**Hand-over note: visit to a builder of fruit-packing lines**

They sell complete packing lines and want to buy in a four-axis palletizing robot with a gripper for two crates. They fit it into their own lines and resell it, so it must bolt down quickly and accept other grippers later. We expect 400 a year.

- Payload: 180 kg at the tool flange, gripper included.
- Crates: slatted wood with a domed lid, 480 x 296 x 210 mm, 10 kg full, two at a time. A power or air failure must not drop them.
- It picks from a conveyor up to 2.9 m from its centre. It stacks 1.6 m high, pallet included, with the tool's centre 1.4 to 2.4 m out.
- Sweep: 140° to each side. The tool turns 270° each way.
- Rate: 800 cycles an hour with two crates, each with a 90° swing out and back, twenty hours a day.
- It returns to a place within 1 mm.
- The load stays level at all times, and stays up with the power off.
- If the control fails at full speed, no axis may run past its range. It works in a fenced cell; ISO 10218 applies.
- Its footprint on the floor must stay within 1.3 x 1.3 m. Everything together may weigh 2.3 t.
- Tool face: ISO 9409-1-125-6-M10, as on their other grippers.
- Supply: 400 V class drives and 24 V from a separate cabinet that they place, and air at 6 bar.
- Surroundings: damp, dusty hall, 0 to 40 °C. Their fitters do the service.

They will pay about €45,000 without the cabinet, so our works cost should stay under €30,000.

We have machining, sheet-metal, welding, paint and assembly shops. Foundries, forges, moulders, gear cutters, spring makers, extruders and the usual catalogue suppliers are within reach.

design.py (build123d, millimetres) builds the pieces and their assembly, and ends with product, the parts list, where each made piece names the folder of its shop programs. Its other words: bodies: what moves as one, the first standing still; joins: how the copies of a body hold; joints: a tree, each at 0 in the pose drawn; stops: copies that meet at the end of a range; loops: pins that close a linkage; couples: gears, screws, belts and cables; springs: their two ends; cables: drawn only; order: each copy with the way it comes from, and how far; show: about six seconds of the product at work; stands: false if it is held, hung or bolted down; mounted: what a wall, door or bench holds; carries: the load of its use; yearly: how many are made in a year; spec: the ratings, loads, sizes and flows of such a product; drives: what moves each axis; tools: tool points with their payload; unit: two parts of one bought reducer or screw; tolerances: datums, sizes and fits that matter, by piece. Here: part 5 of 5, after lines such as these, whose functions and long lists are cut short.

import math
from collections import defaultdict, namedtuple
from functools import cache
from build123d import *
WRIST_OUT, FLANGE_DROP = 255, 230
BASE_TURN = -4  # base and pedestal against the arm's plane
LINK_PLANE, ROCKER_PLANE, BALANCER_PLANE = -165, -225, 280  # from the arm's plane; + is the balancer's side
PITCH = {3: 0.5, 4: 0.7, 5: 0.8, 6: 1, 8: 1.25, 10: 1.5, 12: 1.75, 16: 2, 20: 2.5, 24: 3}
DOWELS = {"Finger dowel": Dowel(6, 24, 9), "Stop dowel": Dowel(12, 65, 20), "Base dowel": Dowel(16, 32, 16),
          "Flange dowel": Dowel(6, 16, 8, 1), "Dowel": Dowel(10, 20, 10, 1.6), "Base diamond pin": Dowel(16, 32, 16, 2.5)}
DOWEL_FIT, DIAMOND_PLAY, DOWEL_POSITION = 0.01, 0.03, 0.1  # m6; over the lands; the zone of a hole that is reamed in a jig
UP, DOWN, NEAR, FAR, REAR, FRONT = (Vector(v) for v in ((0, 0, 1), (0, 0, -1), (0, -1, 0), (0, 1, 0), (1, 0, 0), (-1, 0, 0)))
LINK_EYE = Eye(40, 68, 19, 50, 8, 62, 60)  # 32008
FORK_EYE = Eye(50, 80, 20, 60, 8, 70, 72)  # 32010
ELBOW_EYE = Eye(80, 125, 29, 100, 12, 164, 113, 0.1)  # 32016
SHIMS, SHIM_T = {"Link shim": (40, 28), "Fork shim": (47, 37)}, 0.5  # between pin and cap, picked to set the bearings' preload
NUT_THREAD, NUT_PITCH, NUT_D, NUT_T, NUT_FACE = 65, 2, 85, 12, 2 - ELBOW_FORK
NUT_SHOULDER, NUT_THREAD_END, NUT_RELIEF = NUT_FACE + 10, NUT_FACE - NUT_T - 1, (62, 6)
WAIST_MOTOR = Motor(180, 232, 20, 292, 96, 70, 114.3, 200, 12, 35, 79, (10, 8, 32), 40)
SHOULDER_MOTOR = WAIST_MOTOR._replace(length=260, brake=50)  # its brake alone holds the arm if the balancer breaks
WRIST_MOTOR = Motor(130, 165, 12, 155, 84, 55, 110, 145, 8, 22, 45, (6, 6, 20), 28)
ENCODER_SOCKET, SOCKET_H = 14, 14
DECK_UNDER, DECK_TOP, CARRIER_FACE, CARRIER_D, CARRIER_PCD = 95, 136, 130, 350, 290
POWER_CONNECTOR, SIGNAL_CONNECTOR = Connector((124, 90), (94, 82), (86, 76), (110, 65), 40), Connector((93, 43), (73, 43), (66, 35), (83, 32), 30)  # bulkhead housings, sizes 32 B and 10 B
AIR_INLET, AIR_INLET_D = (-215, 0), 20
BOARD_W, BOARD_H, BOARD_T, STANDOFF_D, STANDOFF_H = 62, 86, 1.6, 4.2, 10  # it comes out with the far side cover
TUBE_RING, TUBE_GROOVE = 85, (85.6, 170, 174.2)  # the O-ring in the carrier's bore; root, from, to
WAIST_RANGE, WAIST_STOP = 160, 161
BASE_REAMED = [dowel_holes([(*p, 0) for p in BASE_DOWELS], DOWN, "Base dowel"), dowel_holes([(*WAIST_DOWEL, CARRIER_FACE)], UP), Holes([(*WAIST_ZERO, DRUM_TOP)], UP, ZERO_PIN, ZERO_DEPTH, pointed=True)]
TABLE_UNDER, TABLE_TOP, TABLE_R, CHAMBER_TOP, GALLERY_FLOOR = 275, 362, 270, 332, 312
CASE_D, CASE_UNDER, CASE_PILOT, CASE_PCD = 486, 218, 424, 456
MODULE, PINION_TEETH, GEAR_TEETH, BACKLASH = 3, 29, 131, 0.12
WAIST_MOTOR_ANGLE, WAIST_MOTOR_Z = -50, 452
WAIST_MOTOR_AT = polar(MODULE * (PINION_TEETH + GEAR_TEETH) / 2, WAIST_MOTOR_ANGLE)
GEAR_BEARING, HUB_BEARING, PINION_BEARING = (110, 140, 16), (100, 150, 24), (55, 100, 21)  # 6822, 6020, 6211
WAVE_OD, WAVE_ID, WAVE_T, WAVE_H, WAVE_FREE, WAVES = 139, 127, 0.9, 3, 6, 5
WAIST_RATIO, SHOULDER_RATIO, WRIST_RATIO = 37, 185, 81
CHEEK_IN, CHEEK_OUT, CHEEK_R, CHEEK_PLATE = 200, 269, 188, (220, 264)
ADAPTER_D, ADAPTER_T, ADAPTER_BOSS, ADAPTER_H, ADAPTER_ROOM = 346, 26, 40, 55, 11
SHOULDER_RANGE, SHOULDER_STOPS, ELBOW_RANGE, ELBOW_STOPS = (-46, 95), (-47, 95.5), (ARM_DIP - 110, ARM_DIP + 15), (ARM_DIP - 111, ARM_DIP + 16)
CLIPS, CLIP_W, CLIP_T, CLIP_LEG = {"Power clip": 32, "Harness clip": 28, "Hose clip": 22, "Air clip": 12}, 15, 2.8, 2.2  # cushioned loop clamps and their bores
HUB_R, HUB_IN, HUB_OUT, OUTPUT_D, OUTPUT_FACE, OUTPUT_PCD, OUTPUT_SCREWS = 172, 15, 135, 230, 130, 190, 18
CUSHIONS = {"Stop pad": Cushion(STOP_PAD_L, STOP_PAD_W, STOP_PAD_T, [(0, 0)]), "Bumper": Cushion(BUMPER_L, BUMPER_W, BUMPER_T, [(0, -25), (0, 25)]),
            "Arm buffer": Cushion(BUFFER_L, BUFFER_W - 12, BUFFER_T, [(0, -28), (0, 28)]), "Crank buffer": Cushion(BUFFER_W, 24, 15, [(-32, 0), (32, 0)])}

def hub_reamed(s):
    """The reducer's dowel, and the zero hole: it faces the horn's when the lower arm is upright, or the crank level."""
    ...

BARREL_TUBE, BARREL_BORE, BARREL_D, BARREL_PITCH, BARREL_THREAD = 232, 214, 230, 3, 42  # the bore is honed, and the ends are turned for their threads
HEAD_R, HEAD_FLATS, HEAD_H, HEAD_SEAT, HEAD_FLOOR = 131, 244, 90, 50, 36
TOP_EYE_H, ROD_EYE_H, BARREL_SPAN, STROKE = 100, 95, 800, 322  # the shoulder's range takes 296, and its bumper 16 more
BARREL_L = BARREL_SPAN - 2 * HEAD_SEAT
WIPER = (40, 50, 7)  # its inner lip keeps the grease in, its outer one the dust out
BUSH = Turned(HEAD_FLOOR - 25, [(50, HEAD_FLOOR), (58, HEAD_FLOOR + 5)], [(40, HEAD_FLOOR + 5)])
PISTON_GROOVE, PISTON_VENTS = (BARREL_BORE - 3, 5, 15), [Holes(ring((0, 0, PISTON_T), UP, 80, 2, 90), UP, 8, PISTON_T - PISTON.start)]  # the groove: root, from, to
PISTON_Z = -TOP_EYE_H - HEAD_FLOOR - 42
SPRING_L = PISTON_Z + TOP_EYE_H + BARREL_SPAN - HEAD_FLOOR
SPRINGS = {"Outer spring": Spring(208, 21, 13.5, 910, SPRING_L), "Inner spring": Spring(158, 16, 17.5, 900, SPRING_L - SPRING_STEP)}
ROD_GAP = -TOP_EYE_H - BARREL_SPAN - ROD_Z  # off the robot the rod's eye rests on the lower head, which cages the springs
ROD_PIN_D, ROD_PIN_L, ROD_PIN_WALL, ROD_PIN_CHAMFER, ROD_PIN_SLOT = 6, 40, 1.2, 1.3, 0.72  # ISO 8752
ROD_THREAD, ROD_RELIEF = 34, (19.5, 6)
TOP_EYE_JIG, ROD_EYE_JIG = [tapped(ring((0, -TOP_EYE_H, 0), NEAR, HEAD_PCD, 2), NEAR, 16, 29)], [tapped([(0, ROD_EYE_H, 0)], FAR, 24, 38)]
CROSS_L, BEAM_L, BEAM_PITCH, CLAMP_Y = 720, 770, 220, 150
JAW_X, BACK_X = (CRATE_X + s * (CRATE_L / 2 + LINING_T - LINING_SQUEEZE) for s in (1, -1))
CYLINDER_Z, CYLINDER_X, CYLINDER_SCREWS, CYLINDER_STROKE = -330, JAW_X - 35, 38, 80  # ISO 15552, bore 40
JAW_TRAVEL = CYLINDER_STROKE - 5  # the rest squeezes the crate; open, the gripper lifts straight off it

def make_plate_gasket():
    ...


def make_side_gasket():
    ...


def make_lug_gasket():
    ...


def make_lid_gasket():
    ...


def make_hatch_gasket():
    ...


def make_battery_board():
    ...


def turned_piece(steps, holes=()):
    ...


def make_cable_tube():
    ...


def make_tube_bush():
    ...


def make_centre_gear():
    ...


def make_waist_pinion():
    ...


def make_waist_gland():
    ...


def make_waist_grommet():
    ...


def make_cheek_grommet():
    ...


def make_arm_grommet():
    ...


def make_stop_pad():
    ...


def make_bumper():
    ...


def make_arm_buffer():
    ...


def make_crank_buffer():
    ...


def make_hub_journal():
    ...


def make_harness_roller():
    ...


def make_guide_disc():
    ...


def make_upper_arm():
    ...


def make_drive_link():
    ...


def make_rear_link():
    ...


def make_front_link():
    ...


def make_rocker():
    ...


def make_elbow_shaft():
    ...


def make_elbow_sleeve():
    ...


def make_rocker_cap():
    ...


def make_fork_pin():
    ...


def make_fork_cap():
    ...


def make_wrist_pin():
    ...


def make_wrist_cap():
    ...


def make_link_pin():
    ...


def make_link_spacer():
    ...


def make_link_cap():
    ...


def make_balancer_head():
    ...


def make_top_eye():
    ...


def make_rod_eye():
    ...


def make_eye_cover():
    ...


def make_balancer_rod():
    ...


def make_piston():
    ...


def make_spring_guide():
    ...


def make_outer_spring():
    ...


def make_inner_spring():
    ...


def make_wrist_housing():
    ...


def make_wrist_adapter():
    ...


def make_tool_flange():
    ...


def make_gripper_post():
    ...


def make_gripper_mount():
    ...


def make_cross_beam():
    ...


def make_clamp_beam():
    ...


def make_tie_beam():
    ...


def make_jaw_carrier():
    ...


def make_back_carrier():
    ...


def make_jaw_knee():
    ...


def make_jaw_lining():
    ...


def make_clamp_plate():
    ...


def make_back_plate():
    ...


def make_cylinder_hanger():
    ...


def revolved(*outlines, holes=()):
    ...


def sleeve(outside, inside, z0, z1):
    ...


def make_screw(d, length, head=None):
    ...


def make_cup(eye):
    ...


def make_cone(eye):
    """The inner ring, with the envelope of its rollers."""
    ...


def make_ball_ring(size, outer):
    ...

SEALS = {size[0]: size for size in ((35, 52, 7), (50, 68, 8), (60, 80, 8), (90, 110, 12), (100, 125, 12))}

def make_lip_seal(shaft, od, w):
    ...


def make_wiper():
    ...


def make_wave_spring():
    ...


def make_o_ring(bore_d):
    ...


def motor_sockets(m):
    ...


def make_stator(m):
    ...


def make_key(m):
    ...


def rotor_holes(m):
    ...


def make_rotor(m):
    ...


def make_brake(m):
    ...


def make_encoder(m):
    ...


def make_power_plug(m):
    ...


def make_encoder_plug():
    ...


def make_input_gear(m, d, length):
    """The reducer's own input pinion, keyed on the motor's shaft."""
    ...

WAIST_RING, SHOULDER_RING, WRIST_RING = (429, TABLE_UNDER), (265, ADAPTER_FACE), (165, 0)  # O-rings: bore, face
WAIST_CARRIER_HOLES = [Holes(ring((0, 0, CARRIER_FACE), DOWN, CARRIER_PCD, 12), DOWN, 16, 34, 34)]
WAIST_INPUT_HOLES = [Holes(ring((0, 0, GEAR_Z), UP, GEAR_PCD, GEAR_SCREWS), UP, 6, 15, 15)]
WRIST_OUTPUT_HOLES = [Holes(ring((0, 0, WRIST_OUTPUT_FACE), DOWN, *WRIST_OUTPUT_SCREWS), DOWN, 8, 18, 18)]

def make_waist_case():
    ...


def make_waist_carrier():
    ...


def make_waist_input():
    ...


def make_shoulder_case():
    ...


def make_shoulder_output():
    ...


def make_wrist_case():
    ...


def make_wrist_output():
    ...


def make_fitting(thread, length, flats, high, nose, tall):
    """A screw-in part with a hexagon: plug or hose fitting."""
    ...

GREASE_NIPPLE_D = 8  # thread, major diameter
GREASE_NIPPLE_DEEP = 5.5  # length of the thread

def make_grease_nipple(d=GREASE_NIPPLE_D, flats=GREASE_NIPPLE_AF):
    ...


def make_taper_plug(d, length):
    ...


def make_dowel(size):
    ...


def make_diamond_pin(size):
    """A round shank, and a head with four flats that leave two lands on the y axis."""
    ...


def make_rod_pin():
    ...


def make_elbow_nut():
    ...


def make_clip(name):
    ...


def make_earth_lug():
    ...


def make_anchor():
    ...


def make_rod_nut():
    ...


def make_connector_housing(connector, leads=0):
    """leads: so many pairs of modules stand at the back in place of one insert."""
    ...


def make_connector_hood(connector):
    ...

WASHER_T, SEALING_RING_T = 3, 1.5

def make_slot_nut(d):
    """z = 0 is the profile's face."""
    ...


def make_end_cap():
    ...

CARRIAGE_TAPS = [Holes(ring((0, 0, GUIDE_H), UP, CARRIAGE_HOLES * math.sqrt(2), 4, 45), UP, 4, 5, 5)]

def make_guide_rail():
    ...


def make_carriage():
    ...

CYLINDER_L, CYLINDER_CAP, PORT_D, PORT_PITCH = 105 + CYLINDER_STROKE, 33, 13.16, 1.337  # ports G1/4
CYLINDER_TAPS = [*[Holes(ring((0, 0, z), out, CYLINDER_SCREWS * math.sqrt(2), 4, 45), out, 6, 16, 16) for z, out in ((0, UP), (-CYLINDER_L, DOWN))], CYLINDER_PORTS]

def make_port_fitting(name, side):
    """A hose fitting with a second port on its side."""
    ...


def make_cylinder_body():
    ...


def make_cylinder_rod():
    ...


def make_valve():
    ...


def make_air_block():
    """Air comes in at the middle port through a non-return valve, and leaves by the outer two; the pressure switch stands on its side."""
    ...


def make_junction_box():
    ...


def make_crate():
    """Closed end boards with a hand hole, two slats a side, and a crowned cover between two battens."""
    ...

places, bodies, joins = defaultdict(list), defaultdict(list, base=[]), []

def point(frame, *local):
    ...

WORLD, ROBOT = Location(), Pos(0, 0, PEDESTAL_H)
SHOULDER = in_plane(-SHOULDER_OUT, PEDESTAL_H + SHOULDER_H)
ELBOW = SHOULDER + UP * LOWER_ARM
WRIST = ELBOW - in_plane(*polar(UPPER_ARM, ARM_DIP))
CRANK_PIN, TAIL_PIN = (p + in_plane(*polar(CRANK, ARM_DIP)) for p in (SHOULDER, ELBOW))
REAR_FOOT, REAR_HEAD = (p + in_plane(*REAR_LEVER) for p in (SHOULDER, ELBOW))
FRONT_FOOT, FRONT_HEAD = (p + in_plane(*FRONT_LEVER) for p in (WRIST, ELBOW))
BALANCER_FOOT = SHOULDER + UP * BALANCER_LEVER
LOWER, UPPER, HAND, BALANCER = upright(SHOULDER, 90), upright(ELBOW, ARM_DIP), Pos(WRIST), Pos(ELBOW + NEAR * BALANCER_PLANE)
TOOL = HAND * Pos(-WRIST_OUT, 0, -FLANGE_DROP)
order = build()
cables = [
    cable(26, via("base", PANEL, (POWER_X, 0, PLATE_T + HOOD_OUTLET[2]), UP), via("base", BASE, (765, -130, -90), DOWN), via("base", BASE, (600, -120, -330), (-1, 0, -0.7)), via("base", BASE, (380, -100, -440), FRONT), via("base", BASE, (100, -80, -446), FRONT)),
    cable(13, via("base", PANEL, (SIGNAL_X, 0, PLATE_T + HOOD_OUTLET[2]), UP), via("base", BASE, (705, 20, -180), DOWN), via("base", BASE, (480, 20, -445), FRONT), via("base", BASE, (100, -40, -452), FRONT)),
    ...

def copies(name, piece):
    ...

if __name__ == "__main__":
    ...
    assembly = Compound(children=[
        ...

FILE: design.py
        *copies("Drive link", make_drive_link()),  # Drive link
        *copies("Rocker", make_rocker()),  # Rocker
        *copies("Balancer head", make_balancer_head()),  # Balancer head
        *copies("Top eye", make_top_eye()),  # Top eye
        *copies("Rod eye", make_rod_eye()),  # Rod eye
        *copies("Upper arm", make_upper_arm()),  # Upper arm
        *copies("Rear link", make_rear_link()),  # Rear link
        *copies("Front link", make_front_link()),  # Front link
        *copies("Wrist housing", make_wrist_housing()),  # Wrist housing
        *copies("Elbow shaft", make_elbow_shaft()),  # Elbow shaft
        *copies("Fork pin", make_fork_pin()),  # Fork pin
        *copies("Wrist pin", make_wrist_pin()),  # Wrist pin
        *copies("Link pin", make_link_pin()),  # Link pin
        *copies("Centre gear", make_centre_gear()),  # Centre gear
        *copies("Waist pinion", make_waist_pinion()),  # Waist pinion
        *copies("Fork cap", make_fork_cap()),  # Fork cap
        *copies("Wrist cap", make_wrist_cap()),  # Wrist cap
        *copies("Link cap", make_link_cap()),  # Link cap
        *copies("Rocker cap", make_rocker_cap()),  # Rocker cap
        *copies("Eye cover", make_eye_cover()),  # Eye cover
        *copies("Cable tube", make_cable_tube()),  # Cable tube
        *copies("Hub journal", make_hub_journal()),  # Hub journal
        *copies("Elbow sleeve", make_elbow_sleeve()),  # Elbow sleeve
        *copies("Link spacer", make_link_spacer()),  # Link spacer
        *copies("Piston", make_piston()),  # Piston
        *copies("Spring guide", make_spring_guide()),  # Spring guide
        *copies("Balancer rod", make_balancer_rod()),  # Balancer rod
        *copies("Tool flange", make_tool_flange()),  # Tool flange
        *copies("Wrist adapter", make_wrist_adapter()),  # Wrist adapter
        *copies("Gripper post", make_gripper_post()),  # Gripper post
        *copies("Gripper mount", make_gripper_mount()),  # Gripper mount
        *copies("Jaw carrier", make_jaw_carrier()),  # Jaw carrier
        *copies("Back carrier", make_back_carrier()),  # Back carrier
        *copies("Jaw knee", make_jaw_knee()),  # Jaw knee
        *copies("Cross beam", make_cross_beam()),  # Cross beam
        *copies("Clamp beam", make_clamp_beam()),  # Clamp beam
        *copies("Tie beam", make_tie_beam()),  # Tie beam
        *copies("Clamp plate", make_clamp_plate()),  # Clamp plate
        *copies("Back plate", make_back_plate()),  # Back plate
        *copies("Cylinder hanger", make_cylinder_hanger()),  # Cylinder hanger
        *copies("Stop pad", make_stop_pad()),  # Stop pad
        *copies("Bumper", make_bumper()),  # Bumper
        *copies("Arm buffer", make_arm_buffer()),  # Arm buffer
        *copies("Crank buffer", make_crank_buffer()),  # Crank buffer
        *copies("Plate gasket", make_plate_gasket()),  # Plate gasket
        *copies("Waist grommet", make_waist_grommet()),  # Waist grommet
        *copies("Cheek grommet", make_cheek_grommet()),  # Cheek grommet
        *copies("Arm grommet", make_arm_grommet()),  # Arm grommet
        *copies("Jaw lining", make_jaw_lining()),  # Jaw lining
        *copies("Side gasket", make_side_gasket()),  # Side gasket
        *copies("Lug gasket", make_lug_gasket()),  # Lug gasket
        *copies("Lid gasket", make_lid_gasket()),  # Lid gasket
        *copies("Hatch gasket", make_hatch_gasket()),  # Hatch gasket
        *copies("Waist gland", make_waist_gland()),  # Waist gland
        *copies("Tube bush", make_tube_bush()),  # Tube bush
        *copies("Harness roller", make_harness_roller()),  # Harness roller
        *copies("Guide disc", make_guide_disc()),  # Guide disc
        *copies("Battery board", make_battery_board()),  # Battery board
        *copies("Outer spring", make_outer_spring()),  # Outer spring
        *copies("Inner spring", make_inner_spring()),  # Inner spring
        *copies("Waist motor stator", make_stator(WAIST_MOTOR)),  # Waist motor stator
        *copies("Waist motor rotor", make_rotor(WAIST_MOTOR)),  # Waist motor rotor
        *copies("Waist motor brake", make_brake(WAIST_MOTOR)),  # Waist motor brake
        *copies("Waist motor encoder", make_encoder(WAIST_MOTOR)),  # Waist motor encoder
        *copies("Shoulder motor stator", make_stator(SHOULDER_MOTOR)),  # Shoulder motor stator
        *copies("Shoulder motor rotor", make_rotor(SHOULDER_MOTOR)),  # Shoulder motor rotor
        *copies("Shoulder motor brake", make_brake(SHOULDER_MOTOR)),  # Shoulder motor brake
        *copies("Shoulder motor encoder", make_encoder(SHOULDER_MOTOR)),  # Shoulder motor encoder
        *copies("Wrist motor stator", make_stator(WRIST_MOTOR)),  # Wrist motor stator
        *copies("Wrist motor rotor", make_rotor(WRIST_MOTOR)),  # Wrist motor rotor
        *copies("Wrist motor brake", make_brake(WRIST_MOTOR)),  # Wrist motor brake
        *copies("Wrist motor encoder", make_encoder(WRIST_MOTOR)),  # Wrist motor encoder
        *copies("Waist reducer case", make_waist_case()),  # Waist reducer case
        *copies("Waist reducer carrier", make_waist_carrier()),  # Waist reducer carrier
        *copies("Waist reducer input", make_waist_input()),  # Waist reducer input
        *copies("Shoulder reducer case", make_shoulder_case()),  # Shoulder reducer case
        *copies("Shoulder reducer output", make_shoulder_output()),  # Shoulder reducer output
        *copies("Shoulder reducer input", make_input_gear(SHOULDER_MOTOR, 50, 125)),  # Shoulder reducer input
        *copies("Wrist reducer case", make_wrist_case()),  # Wrist reducer case
        *copies("Wrist reducer output", make_wrist_output()),  # Wrist reducer output
        *copies("Wrist reducer input", make_input_gear(WRIST_MOTOR, 35, 76)),  # Wrist reducer input
        *copies("Link bearing cup", make_cup(LINK_EYE)),  # Link bearing cup
        *copies("Link bearing cone", make_cone(LINK_EYE)),  # Link bearing cone
        *copies("Fork bearing cup", make_cup(FORK_EYE)),  # Fork bearing cup
        *copies("Fork bearing cone", make_cone(FORK_EYE)),  # Fork bearing cone
        *copies("Elbow bearing cup", make_cup(ELBOW_EYE)),  # Elbow bearing cup
        *copies("Elbow bearing cone", make_cone(ELBOW_EYE)),  # Elbow bearing cone
        *copies("Gear bearing outer", make_ball_ring(GEAR_BEARING, True)),  # Gear bearing outer
        *copies("Gear bearing inner", make_ball_ring(GEAR_BEARING, False)),  # Gear bearing inner
        *copies("Hub bearing outer", make_ball_ring(HUB_BEARING, True)),  # Hub bearing outer
        *copies("Hub bearing inner", make_ball_ring(HUB_BEARING, False)),  # Hub bearing inner
        *copies("Pinion bearing outer", make_ball_ring(PINION_BEARING, True)),  # Pinion bearing outer
        *copies("Pinion bearing inner", make_ball_ring(PINION_BEARING, False)),  # Pinion bearing inner
        *copies("Wave spring", make_wave_spring()),  # Wave spring
        *copies("Rod wiper", make_wiper()),  # Rod wiper
        *copies("Seal 35", make_lip_seal(*SEALS[35])),  # Seal 35
        *copies("Seal 50", make_lip_seal(*SEALS[50])),  # Seal 50
        *copies("Seal 60", make_lip_seal(*SEALS[60])),  # Seal 60
        *copies("Seal 90", make_lip_seal(*SEALS[90])),  # Seal 90
        *copies("Seal 100", make_lip_seal(*SEALS[100])),  # Seal 100
        *copies("Screw M20x60", make_screw(20, 60)),  # Screw M20x60
        *copies("Screw M16x60", make_screw(16, 60)),  # Screw M16x60
        *copies("Screw M6x20", make_screw(6, 20)),  # Screw M6x20
        *copies("Screw M5x16", make_screw(5, 16)),  # Screw M5x16
        *copies("Screw M6x35", make_screw(6, 35)),  # Screw M6x35
        *copies("Screw M12x65", make_screw(12, 65)),  # Screw M12x65
        *copies("Screw M20x50", make_screw(20, 50)),  # Screw M20x50
        *copies("Screw M10x35", make_screw(10, 35)),  # Screw M10x35
        *copies("Screw M8x50", make_screw(8, 50)),  # Screw M8x50
        *copies("Screw M12x40", make_screw(12, 40)),  # Screw M12x40
        *copies("Screw M3x8", make_screw(3, 8)),  # Screw M3x8
        *copies("Screw M4x8", make_screw(4, 8)),  # Screw M4x8
        *copies("Screw M6x12", make_screw(6, 12)),  # Screw M6x12
        *copies("Screw M5x12", make_screw(5, 12)),  # Screw M5x12
        *copies("Screw M10x50", make_screw(10, 50)),  # Screw M10x50
        *copies("Screw M16x140", make_screw(16, 140)),  # Screw M16x140
        *copies("Screw M12x60", make_screw(12, 60)),  # Screw M12x60
        *copies("Screw M8x30", make_screw(8, 30)),  # Screw M8x30
        *copies("Screw M8x20", make_screw(8, 20)),  # Screw M8x20
        *copies("Screw M10x30", make_screw(10, 30)),  # Screw M10x30
        *copies("Screw M6x30", make_screw(6, 30)),  # Screw M6x30
        *copies("Screw M8x25", make_screw(8, 25)),  # Screw M8x25
        *copies("Button screw M8x45", make_screw(8, 45, (14, 4.4, 5))),  # Button screw M8x45
        *copies("Screw M4x16", make_screw(4, 16)),  # Screw M4x16
        *copies("Screw M6x16", make_screw(6, 16)),  # Screw M6x16
        *copies("Button screw M6x16", make_screw(6, 16, (10.5, 3.3, 4))),  # Button screw M6x16
        *copies("Screw M4x14", make_screw(4, 14)),  # Screw M4x14
        *copies("Screw M6x70", make_screw(6, 70)),  # Screw M6x70
        *copies("Screw M10x25", make_screw(10, 25)),  # Screw M10x25

        *copies("Power socket", make_connector_housing(POWER_CONNECTOR, 4)),  # Power socket
        *copies("Power hood", make_connector_hood(POWER_CONNECTOR)),  # Power hood
        *copies("Signal socket", make_connector_housing(SIGNAL_CONNECTOR)),  # Signal socket
        *copies("Signal hood", make_connector_hood(SIGNAL_CONNECTOR)),  # Signal hood
        *copies("Power plug", make_power_plug(WAIST_MOTOR)),  # Power plug
        *copies("Wrist plug", make_power_plug(WRIST_MOTOR)),  # Wrist plug
        *copies("Encoder plug", make_encoder_plug()),  # Encoder plug
        *copies("Key 10", make_key(WAIST_MOTOR)),  # Key 10
        *copies("Key 6", make_key(WRIST_MOTOR)),  # Key 6
        *copies("Waist O-ring", make_o_ring(WAIST_RING[0])),  # Waist O-ring
        *copies("Shoulder O-ring", make_o_ring(SHOULDER_RING[0])),  # Shoulder O-ring
        *copies("Wrist O-ring", make_o_ring(WRIST_RING[0])),  # Wrist O-ring
        *copies("Tube O-ring", make_o_ring(TUBE_RING)),  # Tube O-ring
        *copies("Link shim", revolved(sleeve(*SHIMS["Link shim"], 0, SHIM_T))),  # Link shim
        *copies("Fork shim", revolved(sleeve(*SHIMS["Fork shim"], 0, SHIM_T))),  # Fork shim
        *copies("Sealing ring", revolved(sleeve(22, 16.2, 0, SEALING_RING_T))),  # Sealing ring
        *copies("Drain plug", make_taper_plug(8, 8)),  # Drain plug
        *copies("Outlet plug", make_taper_plug(16, 10)),  # Outlet plug
        *copies("Earth lug", make_earth_lug()),  # Earth lug
        *copies("Junction box", make_junction_box()),  # Junction box
        *copies("Standoff", revolved(sleeve(STANDOFF_D, 3, 0, STANDOFF_H))),  # Standoff
        *copies("Washer", revolved(sleeve(17, 6.4, 0, WASHER_T))),  # Washer
        *copies("Dowel", make_diamond_pin(DOWELS["Dowel"])),  # Dowel
        *copies("Flange dowel", make_diamond_pin(DOWELS["Flange dowel"])),  # Flange dowel
        *copies("Base diamond pin", make_diamond_pin(DOWELS["Base diamond pin"])),  # Base diamond pin
        *copies("Finger dowel", make_dowel(DOWELS["Finger dowel"])),  # Finger dowel
        *copies("Stop dowel", make_dowel(DOWELS["Stop dowel"])),  # Stop dowel
        *copies("Base dowel", make_dowel(DOWELS["Base dowel"])),  # Base dowel
        *copies("Rod pin", make_rod_pin()),  # Rod pin
        *copies("Guide ring", revolved(sleeve(BARREL_BORE - 0.1, PISTON_GROOVE[0], PISTON_GROOVE[1] + 0.1, PISTON_GROOVE[2] - 0.1))),  # Guide ring
        *copies("Elbow nut", make_elbow_nut()),  # Elbow nut
        *copies("Harness clip", make_clip("Harness clip")),  # Harness clip
        *copies("Hose clip", make_clip("Hose clip")),  # Hose clip
        *copies("Power clip", make_clip("Power clip")),  # Power clip
        *copies("Air clip", make_clip("Air clip")),  # Air clip
        *copies("Air block", make_air_block()),  # Air block
        *copies("Rod nut", make_rod_nut()),  # Rod nut
        *copies("Anchor", make_anchor()),  # Anchor
        *copies("Grease nipple", make_grease_nipple()),  # Grease nipple
        *copies("Bush nipple", make_grease_nipple(10, 11)),  # Bush nipple
        *copies("Grease plug", make_fitting(16, 12, 17, 9, 21, 3)),  # Grease plug
        *copies("Breather", make_fitting(10, 6, 13, 4, 11, 8)),  # Breather
        *copies("Air inlet", make_fitting(AIR_INLET_D, 20, 24, 6, 20, 18)),  # Air inlet
        *copies("Check valve", make_port_fitting("Check valve", FAR)),  # Check valve
        *copies("Hose tee", make_port_fitting("Hose tee", NEAR)),  # Hose tee
        *copies("Rod bush", turned_piece(BUSH)),  # Rod bush
        *copies("End cap", make_end_cap()),  # End cap
        *copies("Slot nut M4", make_slot_nut(4)),  # Slot nut M4
        *copies("Slot nut M6", make_slot_nut(6)),  # Slot nut M6
        *copies("Guide rail", make_guide_rail()),  # Guide rail
        *copies("Carriage", make_carriage()),  # Carriage
        *copies("Cylinder", make_cylinder_body()),  # Cylinder
        *copies("Cylinder rod", make_cylinder_rod()),  # Cylinder rod
        *copies("Valve", make_valve()),  # Valve
        *copies("Crate", make_crate()),  # Crate
    ])

# ================================================================ product
WHITE, BLACK, YELLOW, BRIGHT = "#deded8 paint", "black paint", "#c9c94a plastic", "anodised aluminium"
MADE = {
    ("mild steel S235", BLACK): ["Pedestal top", "Foot", "Leg", "Pedestal rail", "Gusset", "Hatch"],
    ("structural steel S355", BLACK): ["Waist stop"],
    ("mild steel S235", WHITE): ["Connector plate", "Side cover", "Battery cover", "Lug cover", "Box lid", "Stop block", "Cable bracket", "Crank stop", "Zero finger"],
    ("structural steel S355", WHITE): ["Balancer barrel", "Waist dog"],
    ("ductile iron", WHITE): ["Base", "Column", "Motor adapter", "Lower arm", "Crank", "Drive link", "Rocker", "Balancer head", "Top eye", "Rod eye"],
    ("aluminium A356", WHITE): ["Upper arm", "Rear link", "Front link", "Wrist housing"],  # heat-treated to T6 by the foundry
    ("alloy steel 42CrMo4", WHITE): ["Elbow shaft", "Fork pin", "Wrist pin", "Link pin"],
    ("case-hardening steel 16MnCr5", "steel"): ["Centre gear", "Waist pinion"],
    ("steel C45", WHITE): ["Fork cap", "Wrist cap", "Link cap", "Rocker cap", "Eye cover"],
    ("steel C45", "blackened steel"): ["Cable tube", "Hub journal", "Elbow sleeve", "Link spacer", "Piston"],
    ("steel C45", "chrome"): ["Balancer rod"],
    ("steel C45", "nickel"): ["Tool flange"],
    ("aluminium 6061-T6", WHITE): ["Wrist adapter"],
    ("aluminium 6061-T6", BRIGHT): ["Gripper post", "Gripper mount", "Jaw carrier", "Back carrier", "Jaw knee"],
    ("aluminium 6061-T6", BLACK): ["Waist gland"],
    ("aluminium 6063-T6", BRIGHT): ["Cross beam", "Clamp beam", "Tie beam"],
    ("stainless steel 304", "stainless steel"): ["Clamp plate", "Back plate", "Cylinder hanger"],
    ("TPU", YELLOW): list(CUSHIONS),  # 95 Shore A
    ("acetal (POM)", "white plastic"): ["Spring guide", "Tube bush", "Harness roller", "Guide disc"],
    ("rubber NBR", "black rubber"): ["Plate gasket", "Waist grommet", "Cheek grommet", "Arm grommet", "Jaw lining"],
    ("foam", "black rubber"): ["Side gasket", "Lug gasket", "Lid gasket", "Hatch gasket"],  # closed-cell CR
    ("FR4", "green plastic"): ["Battery board"],
    ("spring steel", "blackened steel"): list(SPRINGS),
}


def thread(male, d, pitch, start, end):
    return {"male": male, "d": d, "pitch": pitch, "from": [round(v, 3) for v in Vector(start)], "to": [round(v, 3) for v in Vector(end)]}


def taps(features):
    return [thread(False, f.d, f.pitch or PITCH[f.d], p, Vector(p) - f.out * f.thread) for f in features for p in f.points]


def bought(name, grams, finish="steel", material="steel", threads=()):
    return {"bought": name, "grams": grams, "finish": finish, "material": material, **({"threads": list(threads)} if threads else {})}


def stud(d, pitch, length):
    return [thread(True, d, pitch, (0, 0, 0), (0, 0, -length))]


pieces = {name: {"folder": name.lower().replace(" ", "_"), "material": material, "finish": finish} for (material, finish), names in MADE.items() for name in names}
pieces["Balancer barrel"]["threads"] = [thread(True, BARREL_D, BARREL_PITCH, (0, 0, a), (0, 0, b)) for a, b in ((0, BARREL_THREAD), (BARREL_L, BARREL_L - BARREL_THREAD))]
pieces["Balancer head"]["threads"] = [thread(False, BARREL_D, BARREL_PITCH, (0, 0, HEAD_H), (0, 0, HEAD_SEAT))]
pieces["Balancer rod"]["threads"], pieces["Rod eye"]["threads"] = [thread(True, 24, PITCH[24], (0, 0, -ROD_RELIEF[1]), (0, 0, -ROD_THREAD))], taps(ROD_EYE_JIG)
pieces["Elbow shaft"]["threads"] = [thread(True, NUT_THREAD, NUT_PITCH, (0, 0, NUT_THREAD_END), (0, 0, NUT_SHOULDER - NUT_RELIEF[1]))]
for kind, m, rating, kg in (("Waist", WAIST_MOTOR, "5 kW, 28 N m at 1700 rpm, in bursts 80 N m to 2500 rpm and 40 N m at 4000", 32), ("Shoulder", SHOULDER_MOTOR, "4.5 kW, 28 N m at 1500 rpm, in bursts 72 N m to 2500 rpm and 36 N m at 4000, brake 50 N m", 29),
                            ("Wrist", WRIST_MOTOR, "1.8 kW, 8 N m at 2200 rpm, in bursts 22 N m to 3500 rpm and 12 N m at 5000", 10)):
    name, (power, signal) = f"AC servo motor, frame {m.side}, 400 V {rating}, with thermal protector, 24 V spring brake and absolute encoder", motor_sockets(m)
    pieces[f"{kind} motor stator"] = bought(name, 640 * kg, BLACK, threads=[thread(True, m.socket, 1.5, power.origin, power.origin + NEAR * SOCKET_H)])
    pieces[f"{kind} motor rotor"] = bought(name, 250 * kg, threads=taps(rotor_holes(m)))
    pieces[f"{kind} motor brake"] = bought(name, 90 * kg)
    pieces[f"{kind} motor encoder"] = bought(name, 20 * kg, "black plastic", "aluminium", [thread(True, ENCODER_SOCKET, 1, signal.origin, signal.origin + NEAR * 10)])
for kind, name, parts in (("Waist", f"hollow cycloidal reducer 4900 N m, ratio {WAIST_RATIO}, with main bearings", (("case", 56000, []), ("carrier", 94000, WAIST_CARRIER_HOLES), ("input", 5000, WAIST_INPUT_HOLES))),
                          ("Shoulder", f"cycloidal reducer 4900 N m, ratio {SHOULDER_RATIO}, with main bearings", (("case", 19000, []), ("output", 37000, []), ("input", 1200, []))),
                          ("Wrist", f"cycloidal reducer 600 N m, ratio {WRIST_RATIO}, with main bearings", (("case", 4300, []), ("output", 7000, WRIST_OUTPUT_HOLES), ("input", 400, [])))):
    pieces.update({f"{kind} reducer {part}": bought(name, grams, WHITE if part == "case" and kind != "Wrist" else "steel", threads=taps(holes)) for part, grams, holes in parts})
for kind, eye, number, grams in (("Link", LINK_EYE, 32008, 270), ("Fork", FORK_EYE, 32010, 366), ("Elbow", ELBOW_EYE, 32016, 1260)):
    for part, share in (("cup", 1), ("cone", 2)):
        pieces[f"{kind} bearing {part}"] = bought(f"taper roller bearing {number}, {eye.bore} x {eye.od} x {eye.wide}", grams * share // 3, "ground steel", "bearing steel 100Cr6")
for kind, size, number, grams in (("Gear", GEAR_BEARING, "6822 C3", 300), ("Hub", HUB_BEARING, "6020-2RS C4", 600), ("Pinion", PINION_BEARING, "6211-2Z C3", 300)):
    pieces.update({f"{kind} bearing {part}": bought("ball bearing {}, {} x {} x {}".format(number, *size), grams, "ground steel", "bearing steel 100Cr6") for part in ("outer", "inner")})
pieces.update({f"Seal {size[0]}": bought("rotary shaft seal {} x {} x {}, type A, nbr".format(*size), round(0.6 * size[1]), "black rubber", "rubber") for size in SEALS.values()})
pieces.update({name: {"bought": ("ISO7380 " if name.startswith("Button") else "ISO4762 ") + name.split()[-1], "finish": "blackened steel" if name in ("Screw M20x50", "Screw M8x50") else "zinc steel"} for name in places if "crew M" in name})
for kind, contacts, grams in (("Power", "32 B with eight clip-in modules, 9 x 70 A + 3 x 40 A + 16 x 10 A + PE", 650), ("Signal", "10 B, 42 x 10 A + PE", 280)):
    pieces.update({f"{kind} {part}": bought(f"keyed heavy-duty connector size {contacts}, latched hood with cable gland", grams, "grey paint", "aluminium") for part in ("socket", "hood")})
pieces.update({
    **{name: bought(f"keyed angled motor plug M{m.socket}, 630 V, 4 x {amps} A + 4 contacts for brake and thermal protector", grams, "black plastic", "aluminium", [thread(False, m.socket, 1.5, (0, 0, 0), (0, 0, SOCKET_H + 1))])
       for name, m, amps, grams in (("Power plug", WAIST_MOTOR, 75, 320), ("Wrist plug", WRIST_MOTOR, 45, 140))},
    "Encoder plug": bought("keyed encoder plug M14, 8 contacts", 20, "black plastic", "aluminium", [thread(False, ENCODER_SOCKET, 1, (0, 0, 0), (0, 0, 11))]),
    "Key 10": bought("parallel key DIN6885 A 10 x 8 x 32, steel C45", 19), "Key 6": bought("parallel key DIN6885 A 6 x 6 x 20, steel C45", 5),
    "Waist O-ring": {"bought": f"ORING {WAIST_RING[0]}x3"}, "Shoulder O-ring": {"bought": f"ORING {SHOULDER_RING[0]}x3"},
    "Wrist O-ring": {"bought": f"ORING {WRIST_RING[0]}x3"}, "Tube O-ring": {"bought": f"ORING {TUBE_RING}x3"},
    **{name: bought(f"shim ring DIN988 {inside} x {outside} x {SHIM_T}", 2.5) for name, (outside, inside) in SHIMS.items()},
    "Sealing ring": bought("flat sealing ring DIN 7603 16 x 22 x 1.5, copper, for M16", 2.4, "copper", "copper"),
    "Drain plug": bought("taper screw plug DIN906 M8x1, steel, hexagon socket 4", 2.5, "zinc steel", threads=stud(8, 1, 8)),
    "Outlet plug": bought("taper screw plug DIN906 M16x1.5, steel, hexagon socket 8", 12, "zinc steel", threads=stud(16, 1.5, 10)),
    **{name: bought(f"hardened dowel pin {d} m6 x {length}, steel, ISO 8734", round(d * d * length / 162), "ground steel") for name, (d, length, _, land) in DOWELS.items() if not land},
    **{name: bought(f"hardened diamond locating pin {d} x {length}, shank m6, lands {land} wide, steel", round(d * d * length / 205), "ground steel") for name, (d, length, _, land) in DOWELS.items() if land},
    **{name: bought(f"cushioned steel loop clamp {d} x {CLIP_W}, for M6", round(0.7 * d), "zinc steel") for name, d in CLIPS.items()},
    "Rod pin": bought(f"slotted spring pin ISO 8752 {ROD_PIN_D} x {ROD_PIN_L}, heavy duty, 26.04 kN", 5.3, "oiled spring steel", "spring steel"),
    "Guide ring": {**bought("bronze-filled PTFE guide strip 9.8 x 1.5, cut from the roll for a 214 bore", 30, "#6b4a2f plastic", "PTFE"), "flexible": True},
    "Elbow nut": bought("shaft lock nut M65x2, 85 x 12, with locking screw", 240, "blackened steel", threads=[thread(False, NUT_THREAD, NUT_PITCH, (0, 0, 0), (0, 0, -NUT_T))]),
    "Air block": bought("air manifold with non-return valve and 24 V DC pressure switch, push-in ports 12 + 2 x 8", 480, BRIGHT, "aluminium"),
    "Earth lug": bought("bare ring terminal 6 mm2, M6", 2.1, "tin", "copper, tinned"),
    "Junction box": bought("passive junction box, 9 keyed M8 plugs, 24 V DC 2 A, with cable gland", 190, "black plastic", "PA6"),
    "Standoff": {"bought": f"STANDOFF M3x{STANDOFF_H}"}, "Washer": bought("thick washer DIN7349 M6, 17 x 3", 5, "zinc steel"), "Rod nut": {"bought": "ISO10511 M12x1.25"},
    "Anchor": bought("floor anchor M20 with nut and washer, the part above the floor", 240, "zinc steel"),
    "Grease nipple": bought("grease nipple M8x1, DIN 71412 A, straight", 4.4, "zinc steel", "zinc steel", [thread(True, GREASE_NIPPLE_D, 1, (0, 0, -GREASE_NIPPLE_DEEP), (0, 0, 0))]),
    "Grease plug": bought("screw plug DIN910 M16x1.5, steel, hexagon head 17", 38, "zinc steel", threads=stud(16, 1.5, 12)),
    "Air inlet": bought("bulkhead push-in union M20x1 for 12 mm hose", 60, "nickel", "brass", stud(AIR_INLET_D, 1, 20)),
    "Check valve": bought("pilot-operated non-return valve G1/4 with hand vent, push-in ports for 6 mm hose and 4 mm pilot hose", 45, "nickel", "brass", stud(PORT_D, PORT_PITCH, 8)),
    "Hose tee": bought("push-in tee G1/4 for 6 mm hose, with side port for 4 mm hose", 24, "nickel", "brass", stud(PORT_D, PORT_PITCH, 8)),
    "Rod bush": bought("flanged bronze bush 40 x 50 x 30", 200, "bronze", "sintered bronze"),
    "Rod wiper": bought("double-lip rod wiper seal {} x {} x {}, steel case, nbr".format(*WIPER), 14, "black rubber", "rubber"),
    "Breather": bought("sintered breather plug M10x1", 9, "brass", "brass", stud(10, 1, 6)),
    "Bush nipple": bought("grease nipple M10x1, DIN 71412 A, straight", 7, "zinc steel", "zinc steel", stud(10, 1, GREASE_NIPPLE_DEEP)),
    "Wave spring": bought(f"wave spring washer for bearing 6822, {WAVE_OD} x {WAVE_ID} x {WAVE_T}, free height {WAVE_FREE}, 300 N", 18, "bright steel", "spring steel"),
    "End cap": bought("end cap for profile 30 x 60", 9, "black plastic", "PA6"),
    **{f"Slot nut M{d}": bought(f"slide-in T-slot nut, slot 8, M{d}", 12, "zinc steel", threads=[thread(False, d, PITCH[d], (0, 0, -0.4), (0, 0, -8))]) for d in (4, 6)},
    **{name: bought("profile rail and carriage 15, standard, 160 long, 11.4 kN", grams, "ground steel", threads=taps(holes)) for name, grams, holes in (("Guide rail", 230, []), ("Carriage", 180, CARRIAGE_TAPS))},
    "Cylinder": bought("ISO air cylinder 40 x 80, magnetic piston and two reed switches, 754 N at 6 bar", 730, BRIGHT, "aluminium", taps(CYLINDER_TAPS)),
    "Cylinder rod": bought("ISO air cylinder 40 x 80, magnetic piston and two reed switches, 754 N at 6 bar", 335, "chrome", threads=[thread(True, 12, 1.25, (0, 0, JAW_X - CYLINDER_X), (0, 0, JAW_X - CYLINDER_X + 24))]),
    "Valve": bought("pneumatic solenoid valve 5/2 on sub-base with push-in ports and exhaust throttles, 24 V DC 3 W, two coils", 420, "#cfc9b8 plastic", "aluminium"),
    "Crate": {**bought("fruit crate 480 x 296 x 210, full", 10000, "pine", "plywood"), "prop": True},
})


def hinge(name, on, moves, at, axis=NEAR, **more):
    return {"name": name, "type": "hinge", "on": on, "moves": moves, "at": list(at), "axis": list(axis), **more}


def stop(joint, at, *between):
    return {"joint": joint, "at": at, "between": list(between)}


def drive(joint, kind, copy, rated, peak, speed):
    return {"joint": joint, "by": [f"{kind} motor stator-{copy}", f"{kind} motor rotor-{copy}"], "rated": rated, "peak": peak, "speed": speed, "brake": True}


def dowelled(face, spigot, holes):
    """The jig lies on the face at that height and centres on the spigot's seat, and so places the diamond pin's hole."""
    inside = holes.out * (holes.depth / 2)
    return {"datums": [[spigot / 2 - 5, 0, face], list(Vector(spigot / 2, 0, face) + holes.out * 2)],
            "features": [{"at": point(WORLD, Vector(p) - inside), "size": "H7", "position": DOWEL_POSITION} for p in holes.points]}


JAWS = {"near jaw": 1, "far jaw": 2}
product = {
    "name": "Four-axis palletizing robot",
    "yearly": 400,
    "pieces": pieces,
    "bodies": bodies,
    "joins": joins,
    "joints": [
        hinge("waist", "base", "column", point(ROBOT, 0, 0, CASE_UNDER), UP, range=[BASE_TURN - WAIST_RANGE, BASE_TURN + WAIST_RANGE]),
        # The controller keeps the angle between the arms within 20 to 160 degrees, with a buffer beyond each end
        hinge("shoulder", "column", "lower arm", SHOULDER + NEAR * CHEEK_IN, range=list(SHOULDER_RANGE), after={"elbow": -6.5}),
        hinge("elbow", "column", "crank", SHOULDER + FAR * CHEEK_IN, FAR, range=list(ELBOW_RANGE), after={"shoulder": 47.5}),
        # The pivots and pins without a range do not turn all round: the four loops limit them
        hinge("arm pivot", "lower arm", "upper arm", ELBOW),
        hinge("wrist pivot", "upper arm", "wrist", WRIST),
        hinge("flange", "wrist", "tool", point(TOOL, 0, 0, 60), UP, range=[-360, 360]),
        hinge("crank pin", "crank", "drive link", CRANK_PIN),
        hinge("rocker pivot", "lower arm", "rocker", ELBOW + NEAR * ROCKER_PLANE),
        hinge("rear link pin", "column", "rear link", REAR_FOOT + NEAR * LINK_PLANE),
        hinge("front link pin", "rocker", "front link", FRONT_HEAD + NEAR * LINK_PLANE),
        hinge("balancer pivot", "lower arm", "balancer", BALANCER.position),
        {"name": "balancer stroke", "type": "slide", "on": "balancer", "moves": "balancer rod", "at": point(BALANCER, 0, 0, -TOP_EYE_H - BARREL_SPAN), "axis": list(DOWN), "range": [-ROD_GAP, STROKE]},
        hinge("centre gear", "column", "centre gear", point(ROBOT, 0, 0, CHAMBER_TOP), UP),
        hinge("waist rotor", "column", "waist rotor", point(ROBOT, *WAIST_MOTOR_AT, WAIST_MOTOR_Z), UP),
        hinge("shoulder rotor", "column", "shoulder rotor", SHOULDER + NEAR * (CHEEK_OUT + ADAPTER_H)),
        hinge("elbow rotor", "column", "elbow rotor", SHOULDER + FAR * (CHEEK_OUT + ADAPTER_H), FAR),
        hinge("wrist rotor", "wrist", "wrist rotor", point(HAND, -WRIST_OUT, 0, 0), UP),
        *[{"name": jaw, "type": "slide", "on": "tool", "moves": jaw, "at": point(TOOL, JAW_X, (2 * k - 3) * CLAMP_Y, CYLINDER_Z), "axis": list(REAR), "range": [0, JAW_TRAVEL]} for jaw, k in JAWS.items()],
    ],
    "loops": [{"between": pair, "at": list(at + NEAR * plane), "axis": list(NEAR)} for pair, at, plane in (
        (["drive link", "upper arm"], TAIL_PIN, 0), (["rear link", "rocker"], REAR_HEAD, LINK_PLANE), (["front link", "wrist"], FRONT_FOOT, LINK_PLANE), (["balancer rod", "column"], BALANCER_FOOT, BALANCER_PLANE))],
    "couples": [
        {"follows": "centre gear", "drive": "waist", "ratio": -WAIST_RATIO, "between": ["Waist reducer input-1", "Waist reducer carrier-1"], "unit": True},
        {"follows": "waist rotor", "drive": "centre gear", "ratio": -GEAR_TEETH / PINION_TEETH, "between": ["Waist pinion-1", "Centre gear-1"]},
        {"follows": "shoulder rotor", "drive": "shoulder", "ratio": SHOULDER_RATIO, "between": ["Shoulder reducer input-1", "Shoulder reducer output-1"], "unit": True},
        {"follows": "elbow rotor", "drive": "elbow", "ratio": SHOULDER_RATIO, "between": ["Shoulder reducer input-2", "Shoulder reducer output-2"], "unit": True},
        {"follows": "wrist rotor", "drive": "flange", "ratio": WRIST_RATIO, "between": ["Wrist reducer input-1", "Wrist reducer output-1"], "unit": True},
    ],
    "stops": [stop(jaw, JAW_TRAVEL, f"Cylinder rod-{k}", f"Cylinder-{k}") for jaw, k in JAWS.items()]
    + [stop("waist", BASE_TURN + s * WAIST_STOP, f"Waist dog-{k}", "Waist stop-1") for k, s in ((1, 1), (2, -1))]
    + [stop("shoulder", SHOULDER_STOPS[0], "Stop block-1", "Stop pad-2"), stop("shoulder", SHOULDER_STOPS[1], "Lower arm-1", "Bumper-2"),
       stop("elbow", ELBOW_STOPS[0], "Crank-1", "Bumper-3"), stop("elbow", ELBOW_STOPS[1], "Crank buffer-1", "Bumper-5"),
       stop("balancer stroke", -ROD_GAP, "Rod eye-1", "Balancer head-1"), stop("balancer stroke", STROKE, "Balancer rod-1", "Rod bush-1")],
    "springs": [{"copy": f"{name}-1", "from": ["balancer", point(BALANCER, 0, 0, PISTON_Z - SPRING_L)], "to": ["balancer rod", point(BALANCER, 0, 0, PISTON_Z - SPRING_L + spring.fitted)]} for name, spring in SPRINGS.items()],
    # With 180 kg on the tool flange, weight asks 7000 N m of the shoulder, of which the balancer leaves 2900 at most, and 3700 N m of the elbow; their brakes hold 50 N m at the motor.
    "drives": [drive("waist", "Waist", 1, 3900, 9800, 130), drive("shoulder", "Shoulder", 1, 4400, 11000, 120), drive("elbow", "Shoulder", 2, 4400, 11000, 125), drive("flange", "Wrist", 1, 500, 1300, 330),
               *[{"joint": jaw, "by": [f"Cylinder-{k}", f"Cylinder rod-{k}"], "rated": 440, "peak": 630, "speed": 200} for jaw, k in JAWS.items()]],
    "tools": [{"on": "Tool flange-1", "at": point(TOOL, 0, 0, 0), "payload_kg": 180}],
    # Supply, all from the controller's cabinet, which holds the breaker, the fuses, the drivers and the two-channel stop circuit that cuts them and drops the brakes:
    #   400 V three-phase drive outputs, power connector: axes 1 to 3, 1.25 N m/A, 23 A (64 A peak, on 70 A contacts), a 14 mm cable each, 4 x 4 mm2;
    #     axis 4, 1 N m/A, 8 A (22 A peak, on 40 A contacts), the 11 mm cable, 4 x 1.5 mm2. At the axes' top speeds the motors give back 290 V at most.
    #   Protective earth, power connector: the fourth core to each motor, and the green and yellow wire to its own screw in the base.
    #   24 V brake outputs, up to 2 A each, and an input for each thermal protector, power connector (16 contacts of 10 A): two pairs in each motor cable.
    #   5 V, 0.2 A each, and serial data for the four encoders, signal connector: the 8 mm cables. The battery board backs them with 4.5 V by the 5 mm cable.
    #   24 V, 1 A, for four valve coils, the cylinders' reed switches and the pressure switch, signal connector: the 10 mm cable to the junction box, and a lead to each.
    # Air at 6 bar goes by the 12 mm hose to the air block, by the 8 mm ones to both valves, and by the 6 mm ones to the cylinders. If the supply fails,
    # the block's non-return valve keeps the jaws shut and its pressure switch stops the robot; if a hose bursts, the check valves on the cylinders do. Hoses stand among the cables
    "cables": cables,
    # The screws of reducers, stops and base are class 12.9, and are tightened to 37 N m (M8), 73 (M10), 128 (M12), 319 (M16) and 431 (M20)
    # Screws, the balancer's threads and the taper plugs get thread locker; liquid gasket seals the rims of the reducers' output faces, the waist motor's flange and the base's mounting face
    # A press on the piston holds the balancer's springs down while the rod's eye is screwed on and pinned; barrel and upper head then go on without load.
    # A split spacer of 5 mm under that eye holds the unit at its pins' distance, and is pulled out once the arm leans. The grommets go in with the harness
    "order": order,
    "show": [{"move": {"shoulder": -8, "elbow": 14}, "seconds": 0.8}, {"move": {"waist": 80, "flange": -170}, "seconds": 1.3}, {"move": {"shoulder": 34, "elbow": -42}, "seconds": 1.2},
             {"move": dict.fromkeys(JAWS, JAW_TRAVEL), "seconds": 0.4}, {"move": dict.fromkeys(JAWS, 0), "seconds": 0.4},
             {"move": {"shoulder": 0, "elbow": 0}, "seconds": 1.1}, {"move": {"waist": 0, "flange": 0}, "seconds": 1.3}],
    "tolerances": {"Base": dowelled(CARRIER_FACE, CARRIER_D, BASE_REAMED[1]), "Lower arm": dowelled(OUTPUT_FACE, OUTPUT_D, hub_reamed(1)[0]), "Crank": dowelled(-OUTPUT_FACE, OUTPUT_D, hub_reamed(-1)[0]),
                   "together": [["Zero finger", "Wrist adapter"], ["Stop block", "Lower arm"]]},
    "carries": [{"on": ["Tool flange-1"], "newtons": 1770}],
    "stands": False,
    "mounted": [f"{name}-{k + 1}" for name in ("Foot", "Anchor") for k in range(len(places[name]))],
    # 340 kg of pedestal and 60 kg of gripper and crates are estimates. It works inside a guarded cell.
    "spec": {"grams": 2005000, "volts": 400, "mates": [["Tool flange-1", "PCD 125"]]},
}
